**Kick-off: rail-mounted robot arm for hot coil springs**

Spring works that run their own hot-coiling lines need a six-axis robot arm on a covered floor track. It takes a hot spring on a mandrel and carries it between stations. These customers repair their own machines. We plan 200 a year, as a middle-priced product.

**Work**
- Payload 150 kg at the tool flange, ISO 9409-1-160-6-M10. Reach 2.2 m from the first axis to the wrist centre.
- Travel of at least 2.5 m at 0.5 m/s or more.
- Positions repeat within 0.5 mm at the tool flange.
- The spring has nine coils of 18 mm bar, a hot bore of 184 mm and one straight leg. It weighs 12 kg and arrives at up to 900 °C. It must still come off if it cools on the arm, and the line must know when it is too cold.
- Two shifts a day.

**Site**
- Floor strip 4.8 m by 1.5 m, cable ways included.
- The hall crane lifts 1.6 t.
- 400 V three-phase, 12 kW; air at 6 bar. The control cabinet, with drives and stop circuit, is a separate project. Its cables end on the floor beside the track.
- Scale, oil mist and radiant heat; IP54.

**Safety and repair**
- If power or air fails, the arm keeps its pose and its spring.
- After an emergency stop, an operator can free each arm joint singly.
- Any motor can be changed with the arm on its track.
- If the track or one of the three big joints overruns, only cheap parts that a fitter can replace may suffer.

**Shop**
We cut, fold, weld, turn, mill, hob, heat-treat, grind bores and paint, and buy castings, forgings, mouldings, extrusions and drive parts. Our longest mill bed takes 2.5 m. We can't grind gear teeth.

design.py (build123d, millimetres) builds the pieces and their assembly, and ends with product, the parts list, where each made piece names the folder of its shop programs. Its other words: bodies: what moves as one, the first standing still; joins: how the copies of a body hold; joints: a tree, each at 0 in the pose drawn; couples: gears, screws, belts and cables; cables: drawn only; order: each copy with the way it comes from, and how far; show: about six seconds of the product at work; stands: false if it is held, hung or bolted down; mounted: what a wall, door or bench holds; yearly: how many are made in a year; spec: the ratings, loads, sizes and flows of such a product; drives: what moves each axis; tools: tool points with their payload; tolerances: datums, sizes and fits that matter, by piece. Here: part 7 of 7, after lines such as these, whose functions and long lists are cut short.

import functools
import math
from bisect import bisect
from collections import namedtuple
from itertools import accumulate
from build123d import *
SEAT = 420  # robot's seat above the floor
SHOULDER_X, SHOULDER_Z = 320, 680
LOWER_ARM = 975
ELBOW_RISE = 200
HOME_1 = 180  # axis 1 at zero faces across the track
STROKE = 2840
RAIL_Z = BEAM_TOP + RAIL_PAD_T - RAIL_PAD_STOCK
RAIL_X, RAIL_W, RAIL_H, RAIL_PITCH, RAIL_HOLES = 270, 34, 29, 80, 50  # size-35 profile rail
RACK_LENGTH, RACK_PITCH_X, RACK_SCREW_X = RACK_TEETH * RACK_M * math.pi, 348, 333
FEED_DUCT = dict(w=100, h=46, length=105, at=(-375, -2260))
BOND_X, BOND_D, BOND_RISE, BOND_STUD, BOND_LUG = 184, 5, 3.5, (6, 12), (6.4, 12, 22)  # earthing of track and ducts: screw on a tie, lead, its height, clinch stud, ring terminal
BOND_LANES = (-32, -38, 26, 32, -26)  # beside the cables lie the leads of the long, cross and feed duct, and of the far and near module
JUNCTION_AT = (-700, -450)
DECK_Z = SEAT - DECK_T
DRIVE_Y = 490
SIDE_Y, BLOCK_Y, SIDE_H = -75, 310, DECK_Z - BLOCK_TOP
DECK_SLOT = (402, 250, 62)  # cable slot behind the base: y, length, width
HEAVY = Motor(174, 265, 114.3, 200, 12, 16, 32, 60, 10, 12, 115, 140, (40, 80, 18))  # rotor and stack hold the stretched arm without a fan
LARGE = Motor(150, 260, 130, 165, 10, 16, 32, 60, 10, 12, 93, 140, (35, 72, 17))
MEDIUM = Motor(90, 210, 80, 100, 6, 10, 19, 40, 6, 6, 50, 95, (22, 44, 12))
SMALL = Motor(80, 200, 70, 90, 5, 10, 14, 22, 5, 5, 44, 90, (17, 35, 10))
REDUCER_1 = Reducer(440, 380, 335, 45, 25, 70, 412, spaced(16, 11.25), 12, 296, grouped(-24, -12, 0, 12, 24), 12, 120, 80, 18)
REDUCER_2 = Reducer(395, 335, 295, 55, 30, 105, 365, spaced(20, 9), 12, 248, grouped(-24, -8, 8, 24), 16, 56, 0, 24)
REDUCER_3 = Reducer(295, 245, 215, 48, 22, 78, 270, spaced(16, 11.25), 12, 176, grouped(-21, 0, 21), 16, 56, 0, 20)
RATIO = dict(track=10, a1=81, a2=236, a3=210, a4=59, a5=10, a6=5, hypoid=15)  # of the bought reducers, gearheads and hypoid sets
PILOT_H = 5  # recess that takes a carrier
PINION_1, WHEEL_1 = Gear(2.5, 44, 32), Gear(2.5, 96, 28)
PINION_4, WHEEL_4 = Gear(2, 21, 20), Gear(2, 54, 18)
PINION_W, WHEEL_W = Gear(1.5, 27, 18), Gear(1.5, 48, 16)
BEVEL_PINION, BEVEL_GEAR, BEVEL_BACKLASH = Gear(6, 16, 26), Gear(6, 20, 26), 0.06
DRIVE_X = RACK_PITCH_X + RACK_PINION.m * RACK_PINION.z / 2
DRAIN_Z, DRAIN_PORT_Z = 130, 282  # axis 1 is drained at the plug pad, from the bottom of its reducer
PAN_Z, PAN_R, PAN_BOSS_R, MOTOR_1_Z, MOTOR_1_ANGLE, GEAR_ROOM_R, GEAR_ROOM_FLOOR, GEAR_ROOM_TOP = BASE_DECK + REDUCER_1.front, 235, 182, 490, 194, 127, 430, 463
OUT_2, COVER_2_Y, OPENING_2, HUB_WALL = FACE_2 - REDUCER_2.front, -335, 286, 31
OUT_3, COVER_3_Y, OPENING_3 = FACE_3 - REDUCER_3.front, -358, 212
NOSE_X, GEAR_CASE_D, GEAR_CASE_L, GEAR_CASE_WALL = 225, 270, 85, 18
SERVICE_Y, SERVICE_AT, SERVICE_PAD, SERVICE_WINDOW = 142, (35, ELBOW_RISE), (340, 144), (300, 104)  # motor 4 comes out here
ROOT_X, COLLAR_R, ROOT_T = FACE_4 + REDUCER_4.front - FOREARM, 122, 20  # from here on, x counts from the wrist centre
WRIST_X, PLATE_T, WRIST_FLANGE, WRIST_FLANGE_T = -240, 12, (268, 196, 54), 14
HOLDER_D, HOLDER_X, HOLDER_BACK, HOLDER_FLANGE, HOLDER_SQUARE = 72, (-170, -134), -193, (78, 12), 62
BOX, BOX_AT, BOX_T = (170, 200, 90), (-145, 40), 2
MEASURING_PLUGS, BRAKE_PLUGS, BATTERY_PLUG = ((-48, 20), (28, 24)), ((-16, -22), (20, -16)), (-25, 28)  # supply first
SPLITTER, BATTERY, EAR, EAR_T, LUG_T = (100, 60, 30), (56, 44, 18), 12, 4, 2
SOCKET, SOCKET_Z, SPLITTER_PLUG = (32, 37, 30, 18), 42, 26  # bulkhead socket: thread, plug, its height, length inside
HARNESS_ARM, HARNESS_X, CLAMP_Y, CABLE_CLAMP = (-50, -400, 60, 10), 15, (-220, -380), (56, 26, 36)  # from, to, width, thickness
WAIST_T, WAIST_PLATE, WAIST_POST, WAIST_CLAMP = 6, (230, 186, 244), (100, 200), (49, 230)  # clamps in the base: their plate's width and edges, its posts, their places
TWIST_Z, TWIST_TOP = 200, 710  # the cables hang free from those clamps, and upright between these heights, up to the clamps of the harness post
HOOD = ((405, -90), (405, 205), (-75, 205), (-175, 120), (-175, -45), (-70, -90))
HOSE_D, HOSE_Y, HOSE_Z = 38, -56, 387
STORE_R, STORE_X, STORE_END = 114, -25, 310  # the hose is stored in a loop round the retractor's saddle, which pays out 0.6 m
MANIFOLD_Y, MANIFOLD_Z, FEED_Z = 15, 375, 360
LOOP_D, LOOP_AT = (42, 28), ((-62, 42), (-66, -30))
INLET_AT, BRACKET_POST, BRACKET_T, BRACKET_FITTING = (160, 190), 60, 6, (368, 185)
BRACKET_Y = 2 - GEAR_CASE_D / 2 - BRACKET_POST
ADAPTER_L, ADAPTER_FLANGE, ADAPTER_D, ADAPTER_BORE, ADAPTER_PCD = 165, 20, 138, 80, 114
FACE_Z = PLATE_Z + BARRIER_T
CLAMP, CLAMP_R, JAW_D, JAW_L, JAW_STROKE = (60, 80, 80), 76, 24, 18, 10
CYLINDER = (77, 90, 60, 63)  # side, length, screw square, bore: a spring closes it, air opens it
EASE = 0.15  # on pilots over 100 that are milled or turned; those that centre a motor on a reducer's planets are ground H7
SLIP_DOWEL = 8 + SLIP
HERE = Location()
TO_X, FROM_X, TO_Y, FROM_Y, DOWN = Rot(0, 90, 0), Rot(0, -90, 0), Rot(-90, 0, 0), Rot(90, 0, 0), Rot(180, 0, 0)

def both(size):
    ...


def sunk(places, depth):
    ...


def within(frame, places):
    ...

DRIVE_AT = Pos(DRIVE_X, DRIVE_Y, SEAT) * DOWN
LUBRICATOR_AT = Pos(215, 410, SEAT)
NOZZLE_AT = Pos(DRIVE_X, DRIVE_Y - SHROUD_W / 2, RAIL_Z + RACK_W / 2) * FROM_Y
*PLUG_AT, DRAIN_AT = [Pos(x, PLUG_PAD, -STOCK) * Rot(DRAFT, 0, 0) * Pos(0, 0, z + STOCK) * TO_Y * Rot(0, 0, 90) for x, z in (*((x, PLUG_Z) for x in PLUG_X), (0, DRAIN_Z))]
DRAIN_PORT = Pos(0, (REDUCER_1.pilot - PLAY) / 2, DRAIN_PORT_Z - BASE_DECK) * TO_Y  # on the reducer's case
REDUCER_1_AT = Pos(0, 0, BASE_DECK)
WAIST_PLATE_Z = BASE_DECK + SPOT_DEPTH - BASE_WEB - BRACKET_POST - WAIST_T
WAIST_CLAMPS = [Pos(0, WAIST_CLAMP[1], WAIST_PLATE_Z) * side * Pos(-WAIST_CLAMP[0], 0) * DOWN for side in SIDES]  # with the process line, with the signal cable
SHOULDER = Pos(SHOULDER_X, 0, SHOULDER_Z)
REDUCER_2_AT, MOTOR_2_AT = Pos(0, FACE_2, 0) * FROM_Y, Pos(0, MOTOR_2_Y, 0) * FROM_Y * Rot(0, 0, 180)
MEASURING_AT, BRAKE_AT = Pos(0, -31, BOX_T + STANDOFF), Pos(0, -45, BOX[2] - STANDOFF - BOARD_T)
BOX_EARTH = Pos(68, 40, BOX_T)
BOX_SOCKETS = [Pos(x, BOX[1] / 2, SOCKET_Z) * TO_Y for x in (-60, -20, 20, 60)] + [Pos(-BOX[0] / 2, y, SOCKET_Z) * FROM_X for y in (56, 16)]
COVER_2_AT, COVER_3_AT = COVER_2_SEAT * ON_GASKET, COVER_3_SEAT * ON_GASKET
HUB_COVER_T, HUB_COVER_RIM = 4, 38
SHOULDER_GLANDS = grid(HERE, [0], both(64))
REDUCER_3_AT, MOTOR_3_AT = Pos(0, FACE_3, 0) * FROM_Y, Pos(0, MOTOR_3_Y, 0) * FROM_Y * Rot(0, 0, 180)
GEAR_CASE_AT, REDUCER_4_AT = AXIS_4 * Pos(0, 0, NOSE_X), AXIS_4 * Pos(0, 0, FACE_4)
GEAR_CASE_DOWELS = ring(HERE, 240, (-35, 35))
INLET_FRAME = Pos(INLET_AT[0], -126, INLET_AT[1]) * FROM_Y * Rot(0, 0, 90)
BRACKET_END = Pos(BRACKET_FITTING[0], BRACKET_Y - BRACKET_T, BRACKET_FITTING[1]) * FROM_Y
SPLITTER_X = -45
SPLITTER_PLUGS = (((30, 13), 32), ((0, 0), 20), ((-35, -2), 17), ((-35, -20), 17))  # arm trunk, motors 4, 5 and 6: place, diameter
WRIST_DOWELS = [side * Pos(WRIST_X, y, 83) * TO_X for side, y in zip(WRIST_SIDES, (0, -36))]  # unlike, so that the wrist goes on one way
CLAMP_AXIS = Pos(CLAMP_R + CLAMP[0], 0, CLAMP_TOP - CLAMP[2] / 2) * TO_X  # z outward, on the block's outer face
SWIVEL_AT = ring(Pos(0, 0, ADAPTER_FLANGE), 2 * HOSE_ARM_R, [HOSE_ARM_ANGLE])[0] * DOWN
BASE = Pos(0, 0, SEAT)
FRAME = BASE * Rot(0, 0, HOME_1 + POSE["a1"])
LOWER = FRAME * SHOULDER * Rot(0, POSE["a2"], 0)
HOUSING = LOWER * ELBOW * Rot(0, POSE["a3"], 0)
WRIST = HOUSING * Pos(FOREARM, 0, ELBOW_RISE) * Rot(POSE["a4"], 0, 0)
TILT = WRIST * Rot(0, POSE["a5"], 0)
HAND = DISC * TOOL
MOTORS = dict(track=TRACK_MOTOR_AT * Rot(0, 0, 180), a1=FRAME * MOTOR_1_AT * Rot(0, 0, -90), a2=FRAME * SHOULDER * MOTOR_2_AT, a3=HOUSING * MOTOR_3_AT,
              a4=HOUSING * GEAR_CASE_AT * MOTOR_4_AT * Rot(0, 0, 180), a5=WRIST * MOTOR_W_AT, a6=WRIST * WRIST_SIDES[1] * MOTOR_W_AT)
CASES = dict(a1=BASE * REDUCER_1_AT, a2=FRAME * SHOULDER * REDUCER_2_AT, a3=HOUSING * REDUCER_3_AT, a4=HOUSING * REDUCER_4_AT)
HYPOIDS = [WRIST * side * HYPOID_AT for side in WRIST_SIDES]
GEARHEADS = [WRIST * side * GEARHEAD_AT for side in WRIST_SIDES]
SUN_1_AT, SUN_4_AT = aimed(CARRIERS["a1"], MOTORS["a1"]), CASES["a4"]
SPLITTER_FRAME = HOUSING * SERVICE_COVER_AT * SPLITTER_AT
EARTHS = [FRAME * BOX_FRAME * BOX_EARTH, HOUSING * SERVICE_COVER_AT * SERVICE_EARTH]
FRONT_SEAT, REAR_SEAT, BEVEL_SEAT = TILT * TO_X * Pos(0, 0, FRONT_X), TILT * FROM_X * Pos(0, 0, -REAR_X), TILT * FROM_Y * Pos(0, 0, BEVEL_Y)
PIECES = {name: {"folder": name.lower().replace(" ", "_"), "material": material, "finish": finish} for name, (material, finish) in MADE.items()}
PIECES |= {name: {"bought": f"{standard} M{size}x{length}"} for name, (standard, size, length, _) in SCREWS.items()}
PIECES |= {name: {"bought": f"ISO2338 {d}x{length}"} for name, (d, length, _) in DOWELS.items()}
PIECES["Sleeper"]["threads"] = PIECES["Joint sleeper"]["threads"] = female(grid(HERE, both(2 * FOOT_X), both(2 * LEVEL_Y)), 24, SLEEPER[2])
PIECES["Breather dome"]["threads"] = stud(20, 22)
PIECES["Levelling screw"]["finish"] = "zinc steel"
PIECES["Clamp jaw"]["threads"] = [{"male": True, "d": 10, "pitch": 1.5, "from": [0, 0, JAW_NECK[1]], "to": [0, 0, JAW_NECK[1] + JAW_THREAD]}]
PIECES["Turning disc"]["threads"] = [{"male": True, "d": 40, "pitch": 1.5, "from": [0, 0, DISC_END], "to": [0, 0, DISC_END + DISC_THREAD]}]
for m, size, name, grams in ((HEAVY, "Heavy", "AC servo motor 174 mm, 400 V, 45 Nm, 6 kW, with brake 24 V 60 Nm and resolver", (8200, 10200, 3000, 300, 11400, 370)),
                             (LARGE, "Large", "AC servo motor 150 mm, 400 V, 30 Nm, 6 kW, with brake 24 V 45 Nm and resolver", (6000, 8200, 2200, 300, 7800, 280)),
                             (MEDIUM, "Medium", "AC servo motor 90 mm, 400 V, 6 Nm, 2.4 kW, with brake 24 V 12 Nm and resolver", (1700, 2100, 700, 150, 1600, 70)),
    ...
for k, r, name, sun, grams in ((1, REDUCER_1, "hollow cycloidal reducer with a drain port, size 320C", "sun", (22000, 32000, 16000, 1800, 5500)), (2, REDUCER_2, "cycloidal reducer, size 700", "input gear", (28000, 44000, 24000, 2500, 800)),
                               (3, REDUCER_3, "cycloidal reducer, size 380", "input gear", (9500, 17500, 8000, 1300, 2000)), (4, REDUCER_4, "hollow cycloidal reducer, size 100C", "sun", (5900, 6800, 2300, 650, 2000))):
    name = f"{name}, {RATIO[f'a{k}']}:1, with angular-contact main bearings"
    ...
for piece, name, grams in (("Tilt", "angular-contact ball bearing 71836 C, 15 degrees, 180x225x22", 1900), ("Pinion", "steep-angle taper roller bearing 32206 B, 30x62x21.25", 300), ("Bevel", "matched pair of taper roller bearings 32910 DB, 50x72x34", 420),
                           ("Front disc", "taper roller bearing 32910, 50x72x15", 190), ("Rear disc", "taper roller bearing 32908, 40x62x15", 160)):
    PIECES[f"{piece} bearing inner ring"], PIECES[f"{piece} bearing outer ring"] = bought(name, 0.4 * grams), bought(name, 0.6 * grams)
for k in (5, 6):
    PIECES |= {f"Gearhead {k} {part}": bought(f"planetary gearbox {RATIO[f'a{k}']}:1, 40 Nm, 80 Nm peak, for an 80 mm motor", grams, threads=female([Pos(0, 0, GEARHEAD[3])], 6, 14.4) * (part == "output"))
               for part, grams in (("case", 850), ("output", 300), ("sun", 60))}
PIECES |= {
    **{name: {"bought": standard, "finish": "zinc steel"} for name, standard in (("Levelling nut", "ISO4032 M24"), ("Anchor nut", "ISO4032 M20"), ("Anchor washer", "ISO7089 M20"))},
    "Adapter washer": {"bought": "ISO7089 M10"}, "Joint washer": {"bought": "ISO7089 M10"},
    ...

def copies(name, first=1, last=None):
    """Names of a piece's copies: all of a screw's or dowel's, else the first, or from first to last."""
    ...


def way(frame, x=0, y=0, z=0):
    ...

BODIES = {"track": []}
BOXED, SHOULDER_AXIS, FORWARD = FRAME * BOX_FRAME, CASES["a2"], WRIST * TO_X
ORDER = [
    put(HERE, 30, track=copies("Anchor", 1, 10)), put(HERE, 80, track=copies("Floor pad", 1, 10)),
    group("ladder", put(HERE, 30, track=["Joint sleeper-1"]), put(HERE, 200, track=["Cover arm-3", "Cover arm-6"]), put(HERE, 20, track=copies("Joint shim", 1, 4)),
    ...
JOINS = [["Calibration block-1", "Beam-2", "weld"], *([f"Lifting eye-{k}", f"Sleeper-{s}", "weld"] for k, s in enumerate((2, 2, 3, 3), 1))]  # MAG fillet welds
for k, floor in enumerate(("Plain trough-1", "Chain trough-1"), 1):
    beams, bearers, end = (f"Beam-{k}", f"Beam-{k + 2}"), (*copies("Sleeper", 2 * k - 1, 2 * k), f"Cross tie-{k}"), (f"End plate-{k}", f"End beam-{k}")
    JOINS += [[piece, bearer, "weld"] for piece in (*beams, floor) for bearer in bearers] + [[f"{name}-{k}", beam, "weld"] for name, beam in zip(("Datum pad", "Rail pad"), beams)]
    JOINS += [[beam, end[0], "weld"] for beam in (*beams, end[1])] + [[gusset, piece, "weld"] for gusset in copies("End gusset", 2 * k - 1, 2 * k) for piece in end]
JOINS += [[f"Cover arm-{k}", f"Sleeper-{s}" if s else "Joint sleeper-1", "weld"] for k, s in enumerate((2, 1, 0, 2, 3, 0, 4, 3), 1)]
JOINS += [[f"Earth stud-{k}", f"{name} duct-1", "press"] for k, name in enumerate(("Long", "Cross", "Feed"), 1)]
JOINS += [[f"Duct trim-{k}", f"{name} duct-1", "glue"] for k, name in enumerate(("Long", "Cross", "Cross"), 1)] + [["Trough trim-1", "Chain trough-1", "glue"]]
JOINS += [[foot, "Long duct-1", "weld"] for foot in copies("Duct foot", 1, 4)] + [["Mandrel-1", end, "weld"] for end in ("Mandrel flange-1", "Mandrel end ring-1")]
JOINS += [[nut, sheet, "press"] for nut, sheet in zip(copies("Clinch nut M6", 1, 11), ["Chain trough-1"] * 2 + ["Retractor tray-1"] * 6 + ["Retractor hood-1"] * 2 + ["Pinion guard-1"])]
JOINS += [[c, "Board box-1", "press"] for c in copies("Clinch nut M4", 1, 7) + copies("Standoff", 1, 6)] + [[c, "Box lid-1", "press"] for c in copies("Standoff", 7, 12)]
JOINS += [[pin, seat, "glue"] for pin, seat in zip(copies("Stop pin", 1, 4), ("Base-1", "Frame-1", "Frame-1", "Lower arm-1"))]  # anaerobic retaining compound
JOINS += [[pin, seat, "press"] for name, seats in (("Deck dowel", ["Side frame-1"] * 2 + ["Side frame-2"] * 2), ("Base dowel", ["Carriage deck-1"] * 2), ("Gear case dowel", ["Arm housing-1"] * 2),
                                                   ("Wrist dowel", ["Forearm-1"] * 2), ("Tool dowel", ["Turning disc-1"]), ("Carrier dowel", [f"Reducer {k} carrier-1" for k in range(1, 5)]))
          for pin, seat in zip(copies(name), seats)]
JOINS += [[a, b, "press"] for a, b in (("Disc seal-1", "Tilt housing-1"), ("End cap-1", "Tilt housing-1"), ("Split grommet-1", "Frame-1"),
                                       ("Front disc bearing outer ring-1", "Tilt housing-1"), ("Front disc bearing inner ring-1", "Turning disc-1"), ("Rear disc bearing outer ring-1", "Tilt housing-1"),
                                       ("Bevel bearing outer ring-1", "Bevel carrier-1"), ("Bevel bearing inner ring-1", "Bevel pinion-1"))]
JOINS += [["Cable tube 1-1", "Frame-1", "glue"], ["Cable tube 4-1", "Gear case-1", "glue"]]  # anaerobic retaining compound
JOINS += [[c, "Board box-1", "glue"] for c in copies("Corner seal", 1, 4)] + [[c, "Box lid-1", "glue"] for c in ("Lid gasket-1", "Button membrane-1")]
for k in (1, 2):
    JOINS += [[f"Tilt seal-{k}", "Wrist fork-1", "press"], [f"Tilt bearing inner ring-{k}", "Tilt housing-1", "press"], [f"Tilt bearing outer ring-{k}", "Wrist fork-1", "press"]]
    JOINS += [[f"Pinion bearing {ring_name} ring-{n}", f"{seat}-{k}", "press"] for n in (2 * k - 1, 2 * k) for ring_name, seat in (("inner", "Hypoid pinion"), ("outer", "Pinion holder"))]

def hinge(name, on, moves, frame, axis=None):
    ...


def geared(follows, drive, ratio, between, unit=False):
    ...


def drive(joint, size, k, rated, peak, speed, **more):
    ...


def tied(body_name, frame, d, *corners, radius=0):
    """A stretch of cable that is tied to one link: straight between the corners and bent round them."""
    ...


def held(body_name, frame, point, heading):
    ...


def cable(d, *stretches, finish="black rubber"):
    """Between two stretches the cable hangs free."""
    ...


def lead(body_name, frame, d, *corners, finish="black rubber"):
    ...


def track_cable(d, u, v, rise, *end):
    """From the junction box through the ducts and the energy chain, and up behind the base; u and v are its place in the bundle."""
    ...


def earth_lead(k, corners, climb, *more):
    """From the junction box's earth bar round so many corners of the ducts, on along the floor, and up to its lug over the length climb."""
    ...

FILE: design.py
def waist(d, plug):
    """From a socket in the base through its clamp, and in a slack bow to under the cable tube."""
    start, (first, x, y, low), z = (PLUG_AT[plug] * Pos(0, 0, -14)).position, WAIST_BOWS[plug], WAIST_PLATE_Z - CABLE_CLAMP[2] / 2
    clamp = min((on(HERE, at, (side, 0, 0)).X for at in WAIST_CLAMPS for side in both(2 * HARNESS_X)), key=lambda hole: abs(hole - start.X))
    foot = on(HERE, Rot(0, 0, HOME_1), (*TUBE_PLACES[plug], low))
    return held("carriage", BASE, start, (0, -1, 0)) + tied("carriage", BASE, d, (clamp, WAIST_CLAMP[1] + CABLE_CLAMP[1] / 2, z), (clamp, first, z), (x, y, low), foot, (foot.X, foot.Y, TWIST_Z))


def to_box(d, plug, port):
    at, end, top = TUBE_PLACES[plug], PORTS[port], TWIST_TOP + CABLE_CLAMP[1] + CABLE_BEND * d
    return cable(d, waist(d, plug), tied("frame", FRAME, d, (*at, TWIST_TOP), (*at, top), (end.X, end.Y, top), end))


def up_the_arm(d, k, x):
    """Through the clamps of the harness arm, in a free half circle to a gland of the shoulder cover, and inside the lower arm to a fitting of the elbow cover."""
    gland, (fx, fz), clamp = SHOULDER_GLANDS[k].position.Y, LOOP_AT[1 - k], Vector(x, CLAMP_Y[1] - CABLE_CLAMP[1] / 2, CLAMPED_Z)
    half = (on(FRAME, LOWER, (0, clamp.Y, gland)) - clamp) / 2
    corner = clamp - (0, half.length, 0)
    return (tied("frame", FRAME, d, (x, CLAMP_Y[0], CLAMPED_Z), corner, corner + half, radius=half.length)
            + tied("lower_arm", LOWER, d, (0, COVER_2_Y - 40, gland), (0, -258 - 24 * k, gland), (-50 + 40 * k, -288, 760), (fx, -284 - 12 * k, LOWER_ARM + fz), (fx, COVER_3_Y - 30, LOWER_ARM + fz)))


def elbow_loop(k):
    """The conduit from the elbow cover round to the housing; the trunk's is in two parts, which close round it."""
    end = (BRACKET_END, INLET_FRAME)[k]
    return (held("lower_arm", LOWER * COVER_3_AT, (*LOOP_AT[k], HUB_COVER_T + 11), (0, 0, 1))
            + [stop for point, heading in LOOP_WAY[k] for stop in held("housing", HOUSING, point, heading)] + held("housing", HOUSING * end, (0, 0, 11), (0, 0, -1)))


def socket(m, face=0.45):
    return face * m.side, 0, -m.length - 0.07 * m.side


def on(frame, other, point=(0, 0, 0)):
    """A point of other, in frame."""
    return (frame.inverse() * other * Pos(point)).position


def plugged(k):
    return on(HOUSING, SPLITTER_FRAME, (*SPLITTER_PLUGS[k][0], SPLITTER[2] + SPLITTER_PLUG))


def wrist_lead(axis, side):
    """Held only at its two ends: a loop in the housing spreads the twist of axis 4 over 0.85 m."""
    plug, z = on(WRIST, MOTORS[axis], socket(SMALL, 0.12)), ELBOW_RISE + 6 * side
    return cable(9, tied("housing", HOUSING, 9, plugged(2 + (side < 0)), (-80, -75, z - 45), (-160, -75, z - 20), (-160, 0, z), (NOSE_X, 0, z)),
                 tied("forearm", WRIST, 9, (ROOT_X + 5, 6 * side, 0), (plug.X, 6 * side, 0), plug))


CABLE_BEND = 3.5  # radius, in diameters
EARTH_GREEN = "#9bb52a plastic"
LOOP_WAY = ([((29, -502, 95), (0.45, -0.81, 0.36)), ((97, -559, 146), (0.79, -0.23, 0.57)), ((354, -383, 249), (0.41, 0.85, -0.33))],  # the thick conduit is long enough to bend on three diameters all through axis 3
            [((-5, -469, 40), (1, -0.59, 0)), ((125, -463, 41), (1, 0.71, 0)), ((197, -323, 60), (0.16, 1, 0.64))])
PORTS = [on(FRAME, BOXED * at, (0, 0, SOCKET[2] - 12)) for at in BOX_SOCKETS]
CLAMPED_Z = MOTOR_1_Z + HARNESS_ARM[3] + CABLE_CLAMP[2] / 2
TUBE_PLACES = [(x * HARNESS_X, y * CABLE_CLAMP[2] / 2) for x, y in ((-1, -1), (1, 1), (-1, 1), (1, -1))]  # of the four cables, in the frame
WAIST_BOWS = ((170, 25, 130, 130), (155, -25, 135, 75), (175, 75, 50, 100), (150, -75, 105, 115))  # the y at which each turns down, and the corner of its lowest stretch
TOP_ROW, SIDE_ROW = BOX[1] / 2 - SOCKET[3], SOCKET[3] - BOX[0] / 2  # inner ends of the box's sockets
BUS_PLUG, RESOLVER_PLUG = (on(HERE, MEASURING_AT, (*at, 10)) for at in MEASURING_PLUGS)
FEED_PLUG, COIL_PLUG = (on(HERE, BRAKE_AT, (*at, -9)) for at in BRAKE_PLUGS)
# The loom in the board box, crimped into the sockets: diameter, corners, and the board's plug that it comes down on
LOOM = [
    (12, [(-20, TOP_ROW, 38), (-20, 16, 38), (SIDE_ROW, 16, 38)], None),  # phases of motors 3 to 6
    (7, [(26, TOP_ROW, 50), (26, 56, 50), (SIDE_ROW, 56, 50)], None),  # phases of motor 2
    (7, [(14, TOP_ROW, 38), (14, 55, 38), (66, 55, 38), (66, TOP_ROW, 38)], None),  # phases of motor 1
    (4, [(-60, TOP_ROW, 56), (-60, 30, 56)], BUS_PLUG),
    (4, [(56, TOP_ROW, 50), (56, 30, 50)], RESOLVER_PLUG + (8, 0, 0)),
    (3, [(SIDE_ROW, 46, 50), (0, 46, 50), (28, 20, 50)], RESOLVER_PLUG),
    (5, [(SIDE_ROW, 10, 50), (-20, 10, 50)], RESOLVER_PLUG - (8, 0, 0)),
    (4, [(-20, TOP_ROW, 56), (-20, 0, 56)], FEED_PLUG),
    (3, [(64, TOP_ROW, 54), (64, 20, 54)], COIL_PLUG + (6, 0, 0)),
    (3, [(SIDE_ROW, 52, 29), (8, 52, 29), (8, -10, 29)], COIL_PLUG),
    (4, [(SIDE_ROW, 4, 45), (-35, 4, 45)], COIL_PLUG - (6, 0, 0)),
    (2, [(BATTERY_PLUG[0], 22, BOX_T + BATTERY[2]), (BATTERY_PLUG[0], 22, 28)], on(HERE, MEASURING_AT, (*BATTERY_PLUG, 7))),
]
PLUG_ENDS = [on(HERE, BASE * at, (70, 0, 78)) for at in PLUG_AT]
SOCKETS = {axis: on(frame, MOTORS[axis], socket(HEAVY if axis == "a2" else LARGE)) for axis, frame in (("track", HERE), ("a1", FRAME), ("a2", FRAME), ("a3", HOUSING))}
MANIFOLD_AT, SWIVEL_MIDDLE = Vector(HOOD[3][0] - 30, MANIFOLD_Y, MANIFOLD_Z), on(HAND, HAND * SWIVEL_AT, (0, 0, 37))
# Supply, all from the controller's cabinet (left out) through the floor junction box; its stop button cuts the drives, the brakes' switched 24 V and their release signal there.
#   Each rail has its breaker or fuse there. The cables are for torsion, 360 degrees a metre.
#   400 V drive outputs, three cores a motor. First power cable: 6 mm2 for axis 2 (28 A, 40 A peak) and 4 mm2 for axis 1 (19 A, 50 A peak). Second: 4 mm2 for axis 3
#   (19 A, 50 A peak) and 1.5 mm2 for axes 4 to 6 (6 A, 18 A peak). The track has a hybrid cable of its own, 2.5 mm2; the cabinet reads its resolver and keeps its count.
#   Each cable's earth core goes through plugs and sockets to its motors; 2.5 mm2 leads bond the board box and the service cover to it.
#   Each duct and each module of the track has a 6 mm2 earth lead of its own from the junction box.
#   24 V brakes, switched, 4.5 A: second power cable, brake board, a pair in each motor's hybrid lead.
#   24 V release, 1 A, in the same cable, which the stop leaves live: it feeds the brakes only while a release button is held.
#   24 V measuring, 0.8 A: signal cable, measuring board; it excites and reads the resolvers through the hybrid leads. With the mains off its battery does so in pulses.
#   24 V tool, 0.5 A, and air at 6 bar: junction box, process line, process plug, manifold, dress hose, valve, then the clamp cylinder, its jaw sensor and the pyrometer.
CABLES = [
    track_cable(20, 10.25, 0, PLUG_ENDS[0]),  # power for axes 1 and 2
    track_cable(20, -10.25, 0, PLUG_ENDS[1]),  # power for axes 3 to 6
    track_cable(10, 0, 12, PLUG_ENDS[2]),  # signal
    track_cable(14, -15, 16.6, PLUG_ENDS[3]),  # process line
    track_cable(14, 14, 16.6, Vector(110, DECK_SLOT[0], SEAT + 70), (255, DRIVE_Y, SEAT + 190), (255, DRIVE_Y, SOCKETS["track"].Z), SOCKETS["track"]),
    to_box(20, 0, 2),
    to_box(20, 1, 1),
    to_box(10, 2, 0),
    lead("frame", FRAME, 14, PORTS[3], (PORTS[3].X, PORTS[3].Y, SOCKETS["a1"].Z), SOCKETS["a1"] - (0, 8, 0)),
    lead("frame", FRAME, 14, PORTS[4], (184, PORTS[4].Y, PORTS[4].Z), (184, SOCKETS["a2"].Y, SHOULDER_Z), SOCKETS["a2"]),
    cable(20, tied("frame", FRAME, 20, PORTS[5], (45, PORTS[5].Y, PORTS[5].Z), (45, -40, PORTS[5].Z), (2 * HARNESS_X, -170, CLAMPED_Z), (2 * HARNESS_X, CLAMP_Y[0] + 14, CLAMPED_Z)), up_the_arm(20, 0, 2 * HARNESS_X), elbow_loop(1)[1:-1],
          tied("housing", HOUSING, 20, (INLET_AT[0], -150, INLET_AT[1]), (INLET_AT[0], -40, INLET_AT[1]), (-15, -40, 228), plugged(0))),  # arm trunk
    cable(14, waist(14, 3), tied("frame", FRAME, 14, (*TUBE_PLACES[3], TWIST_TOP), (*TUBE_PLACES[3], TWIST_TOP + 76), (0, -130, TWIST_TOP + 76), (0, -130, CLAMPED_Z), (0, CLAMP_Y[0] + 14, CLAMPED_Z)), up_the_arm(14, 1, 0), elbow_loop(0)[1:-1],
          tied("housing", HOUSING, 14, (BRACKET_FITTING[0], BRACKET_Y - 30, BRACKET_FITTING[1]), (BRACKET_FITTING[0], -138, BRACKET_FITTING[1]), (BRACKET_FITTING[0], -138, 345),
               (MANIFOLD_AT.X, -138, MANIFOLD_Z), MANIFOLD_AT - (0, 55, 0))),  # process line
    cable(LOOP_D[0], elbow_loop(0), finish="#3c3c40 plastic"),
    cable(LOOP_D[1], elbow_loop(1), finish="#3c3c40 plastic"),
    lead("housing", HOUSING, 14, on(HOUSING, SPLITTER_FRAME, (0, 0, -HUB_COVER_T - SOCKET[2])), (SPLITTER_X, 240, SERVICE_AT[1]), (-125, 260, 0), (-125, SOCKETS["a3"].Y, 0), SOCKETS["a3"]),
    lead("housing", HOUSING, 10, plugged(1), (SPLITTER_X, 43, ELBOW_RISE), (NOSE_X - MEDIUM.length - 0.14 * MEDIUM.side, 43, ELBOW_RISE)),
    wrist_lead("a5", 1),
    wrist_lead("a6", -1),
    lead("housing", HOUSING, 14, (HOOD[3][0], MANIFOLD_Y, FEED_Z), (392, MANIFOLD_Y, FEED_Z), (392, HOSE_Y + 2 * STORE_R, HOSE_Z), (STORE_END + 25, HOSE_Y + 2 * STORE_R, HOSE_Z)),
    cable(HOSE_D, tied("housing", HOUSING, HOSE_D, (STORE_END, HOSE_Y + 2 * STORE_R, HOSE_Z), *((STORE_X - STORE_R, HOSE_Y + y, HOSE_Z) for y in (2 * STORE_R, 0)), (HOOD[0][0] + 40, HOSE_Y, HOSE_Z), radius=STORE_R), held("housing", HOUSING, (840, 45, 402), (1, 0.15, 0)),
          held("tool", HAND, SWIVEL_MIDDLE + (15, -18, -19), (-15, 18, 19)), finish="aluminium"),  # dress hose
    lead("tool", HAND, 10, SWIVEL_MIDDLE - (32, 0, 0), (-132, SWIVEL_MIDDLE.Y, SWIVEL_MIDDLE.Z), (-132, SWIVEL_MIDDLE.Y, ADAPTER_L - 60)),
    *(lead("tool", HAND, 6, (-60, 180, z), (x, 180, z), (x, CYLINDER[0] / 2, z)) for x, z in ((168, 115), (208, 135))),  # air, jaw sensor

    lead("tool", HAND, 6, (-120, 145, 135), (-120, -152, 135), (-120, -149, FACE_Z + 30), (-15, -149, FACE_Z + 30)),
    *(lead("frame", BOXED, d, *corners, *([(plug.X, plug.Y, corners[-1][2]), plug] if plug else [])) for d, corners, plug in LOOM),
    lead("frame", BOXED, 3, (20, TOP_ROW, 29), (20, 66, 29), on(HERE, BOX_EARTH, (0, 0, 27)), on(HERE, BOX_EARTH, (0, 0, 4)), finish=EARTH_GREEN),  # earth
    lead("housing", EARTHS[1], 3, (-30, 0, 18), (0, 0, 18), (0, 0, 4), finish=EARTH_GREEN),  # earth
    earth_lead(0, 3, 90), earth_lead(1, 1, 60), earth_lead(2, 4, 40),  # earth of the ducts
    earth_lead(3, 1, 80, (JUNCTION_AT[0] + BOND_LANES[3], -800), (BOND_X, -800)), earth_lead(4, 4, 80, (BOND_X, FEED_DUCT["at"][1] + BOND_LANES[4])),  # earth of the track
    lead("carriage", HERE, 4, LUBRICATOR_AT.position - (0, 0, 14), LUBRICATOR_AT.position - (0, 0, 90), (DRIVE_X, DRIVE_Y - 94, DECK_Z - 40), (NOZZLE_AT * Pos(0, 0, 29)).position, (NOZZLE_AT * Pos(0, 0, 12)).position),  # grease
    lead("carriage", BASE, 6, on(HERE, REDUCER_1_AT * DRAIN_PORT, (0, 0, 18)), (0, 255, DRAIN_PORT_Z), (0, 255, DRAIN_Z), on(HERE, DRAIN_AT, (0, 0, -14))),  # oil drain
]


def dowel_holes(places, d=SLIP_DOWEL, position=0.025):
    """The wrist and the gear case are spare parts, so their dowel holes are held to place instead of being reamed together."""
    return {"features": [{"at": p.position, "d": d, "size": "H7", "position": position} for p in sunk(places, 5)]}


def ground_bores(*bores):
    """A reducer's pilot and its motor's seat are ground in line, since the motor's shaft alone carries the input gear."""
    return {"features": [{"at": (mouth * Pos(0, 0, -5)).position, "d": d, "size": "H7", "position": 0.03} for d, mouth in bores]}


TOLERANCES = {
    "Arm housing": {"features": dowel_holes(within(GEAR_CASE_AT, GEAR_CASE_DOWELS), 8, 0.045)["features"] + ground_bores((REDUCER_3.pilot, REDUCER_3_AT), (LARGE.spigot, MOTOR_3_AT * DOWN))["features"]},
    "Gear case": dowel_holes([p * DOWN for p in GEAR_CASE_DOWELS]),
    "Forearm": dowel_holes(sunk(WRIST_DOWELS, PLATE_T), 8), "Motor plate": dowel_holes(WRIST_DOWELS), "Wrist fork": dowel_holes([p * DOWN for p in WRIST_DOWELS]),
    "Frame": {"features": [*ground_bores((REDUCER_2.pilot, SHOULDER * REDUCER_2_AT), (HEAVY.spigot, SHOULDER * MOTOR_2_AT * DOWN))["features"],
                           {"at": (0, 0, PAN_Z - PILOT_H / 2), "d": REDUCER_1.carrier + EASE, "position": 0.08}]},
    "together": [["Side frame", "Carriage deck"], ["Base", "Carriage deck"]],
}

product = {
    "name": "Rail-mounted six-axis industrial robot arm with a mandrel for hot coil springs",
    "yearly": 200,
    "pieces": PIECES,
    "bodies": BODIES,
    "joins": JOINS,
    "joints": [
        {"name": "track", "type": "slide", "on": "track", "moves": "carriage", "at": [RAIL_X, SIDE_Y, RAIL_Z + RAIL_H], "axis": [0, -1, 0], "range": [0, STROKE]},
        hinge("axis 1", "carriage", "frame", CASES["a1"], "a1"),
        hinge("axis 2", "frame", "lower_arm", CASES["a2"] * DOWN, "a2"),
        hinge("axis 3", "lower_arm", "housing", CASES["a3"] * DOWN, "a3"),
        hinge("axis 4", "housing", "forearm", CASES["a4"], "a4"),
        hinge("axis 5", "forearm", "tilt", WRIST * TO_Y, "a5"),  # this range keeps the hose's swivel off the forearm; the others are the bare arm's, and the controller keeps tool and dress pack clear within less
        hinge("axis 6", "tilt", "tool", TILT * TO_X, "a6"),
        {"name": "clamp", "type": "slide", "on": "tool", "moves": "jaw", "at": (HAND * CLAMP_AXIS).position, "axis": way(HAND, x=1), "range": [0, JAW_STROKE]},
        hinge("rack pinion", "carriage", "pinion", DRIVE_AT),
        hinge("track rotor", "carriage", "track_rotor", MOTORS["track"]),
        hinge("sun 1", "frame", "a1_sun", SUN_1_AT),
        hinge("rotor 1", "frame", "a1_rotor", MOTORS["a1"] * DOWN),
        hinge("rotor 2", "frame", "a2_rotor", MOTORS["a2"]),
        hinge("rotor 3", "housing", "a3_rotor", MOTORS["a3"]),
        hinge("sun 4", "housing", "a4_sun", SUN_4_AT),
        hinge("rotor 4", "housing", "a4_rotor", MOTORS["a4"]),
        hinge("hypoid pinion 5", "forearm", "a5_pinion", HYPOIDS[0] * Pos(0, 0, sum(HOLDER_X) / 2)),
        hinge("gearhead 5", "forearm", "a5_output", GEARHEADS[0]),
        hinge("rotor 5", "forearm", "a5_rotor", MOTORS["a5"]),
        hinge("ring gear 6", "tilt", "a6_ring", BEVEL_SEAT),
        hinge("hypoid pinion 6", "forearm", "a6_pinion", HYPOIDS[1] * Pos(0, 0, sum(HOLDER_X) / 2)),
        hinge("gearhead 6", "forearm", "a6_output", GEARHEADS[1]),
        hinge("rotor 6", "forearm", "a6_rotor", MOTORS["a6"]),
    ],
    "couples": [
        geared("rack pinion", "track", math.degrees(1 / (DRIVE_X - RACK_PITCH_X)), ["Rack pinion-1", "Rack-1"]),
        geared("track rotor", "rack pinion", RATIO["track"], ["Track gearbox sun-1", "Track gearbox output-1"], True),
        geared("sun 1", "axis 1", RATIO["a1"], ["Reducer 1 sun-1", "Reducer 1 carrier-1"], True),
        geared("rotor 1", "sun 1", -WHEEL_1.z / PINION_1.z, ["Pinion 1-1", "Centre gear 1-1"]),
        geared("rotor 2", "axis 2", -RATIO["a2"], ["Reducer 2 input gear-1", "Reducer 2 carrier-1"], True),
        geared("rotor 3", "axis 3", RATIO["a3"], ["Reducer 3 input gear-1", "Reducer 3 carrier-1"], True),
        geared("sun 4", "axis 4", RATIO["a4"], ["Reducer 4 sun-1", "Reducer 4 carrier-1"], True),
        geared("rotor 4", "sun 4", -WHEEL_4.z / PINION_4.z, ["Pinion 4-1", "Centre gear 4-1"]),
        geared("hypoid pinion 5", "axis 5", RATIO["hypoid"], ["Hypoid pinion-1", "Hypoid ring gear-1"], True),
        geared("gearhead 5", "hypoid pinion 5", -WHEEL_W.z / PINION_W.z, ["Wrist pinion-1", "Wrist wheel-1"]),
        geared("rotor 5", "gearhead 5", RATIO["a5"], ["Gearhead 5 sun-1", "Gearhead 5 output-1"], True),
        geared("ring gear 6", "axis 6", BEVEL_GEAR.z / BEVEL_PINION.z, ["Bevel pinion-1", "Bevel gear-1"]),
        geared("hypoid pinion 6", "ring gear 6", RATIO["hypoid"], ["Hypoid pinion-2", "Hypoid ring gear-2"], True),
        geared("gearhead 6", "hypoid pinion 6", -WHEEL_W.z / PINION_W.z, ["Wrist pinion-2", "Wrist wheel-2"]),
        geared("rotor 6", "gearhead 6", RATIO["a6"], ["Gearhead 6 sun-1", "Gearhead 6 output-1"], True),
    ],
    # Rated: the motor's lasting torque through its gearing (85% in a cycloidal reducer, 82% through gearhead, spur pair and hypoid set),
    # or what the gearing bears for 6000 hours at the speed at which the motor gives that torque, where that is less.
    "drives": [
        drive("track", "Large", 1, 7000, 20000, 600),
        drive("axis 1", "Large", 2, 3100, 7800, 100),
        drive("axis 2", "Heavy", 1, 9000, 12000, 90),  # the motor gives 45 Nm up to 5.4 rpm of the arm, where the reducer bears 9500; it bears 7000 at 15 rpm
        drive("axis 3", "Large", 3, 3700, 9300, 90),
        drive("axis 4", "Medium", 1, 750, 2200, 150),
        drive("axis 5", "Small", 1, 870, 1700, 120),  # the gearhead sets the peak
        drive("axis 6", "Small", 2, 460, 1200, 190, **{"with": "axis 5"}),  # the bevel pair sets both
        {"joint": "clamp", "by": ["Clamp cylinder body-1", "Clamp cylinder piston-1"], "rated": 1100, "peak": 1170, "speed": 50, "brake": True},  # its spring holds it shut
    ],
    "tools": [{"on": "Turning disc-1", "at": HAND.position, "payload_kg": 150}],
    "tolerances": TOLERANCES,
    "cables": CABLES,
    "order": ORDER,
    "show": [
        {"move": {"axis 2": -40, "axis 3": 15, "axis 5": 25}, "seconds": 1.2},
        {"move": {"track": 1800, "axis 1": 50, "axis 4": 74}, "seconds": 2.2},
        {"move": {"axis 2": -25, "axis 3": 30, "axis 5": 70, "axis 6": 310}, "seconds": 1.4},
        {"move": {"clamp": JAW_STROKE}, "seconds": 0.3},
        {"move": {"track": 0, "axis 1": 0, "axis 2": 0, "axis 3": 0, "axis 4": 0, "axis 5": 0, "axis 6": 0, "clamp": 0}, "seconds": 2.4},
    ],
    "stands": False,
    # The pads are anchored and the long duct's feet screwed down; the short ducts and the junction box only stand on the floor
    "mounted": [*copies("Floor pad", 1, 10), *copies("Duct foot", 1, 4), "Cross duct-1", "Feed duct-1", "Junction box-1", *copies("Anchor", 1, 10)],
    "spec": {"grams": 2130000, "volts": 400, "watts": 12000, "ip": 54, "mates": [["Turning disc-1", "PCD 160"]]},
}
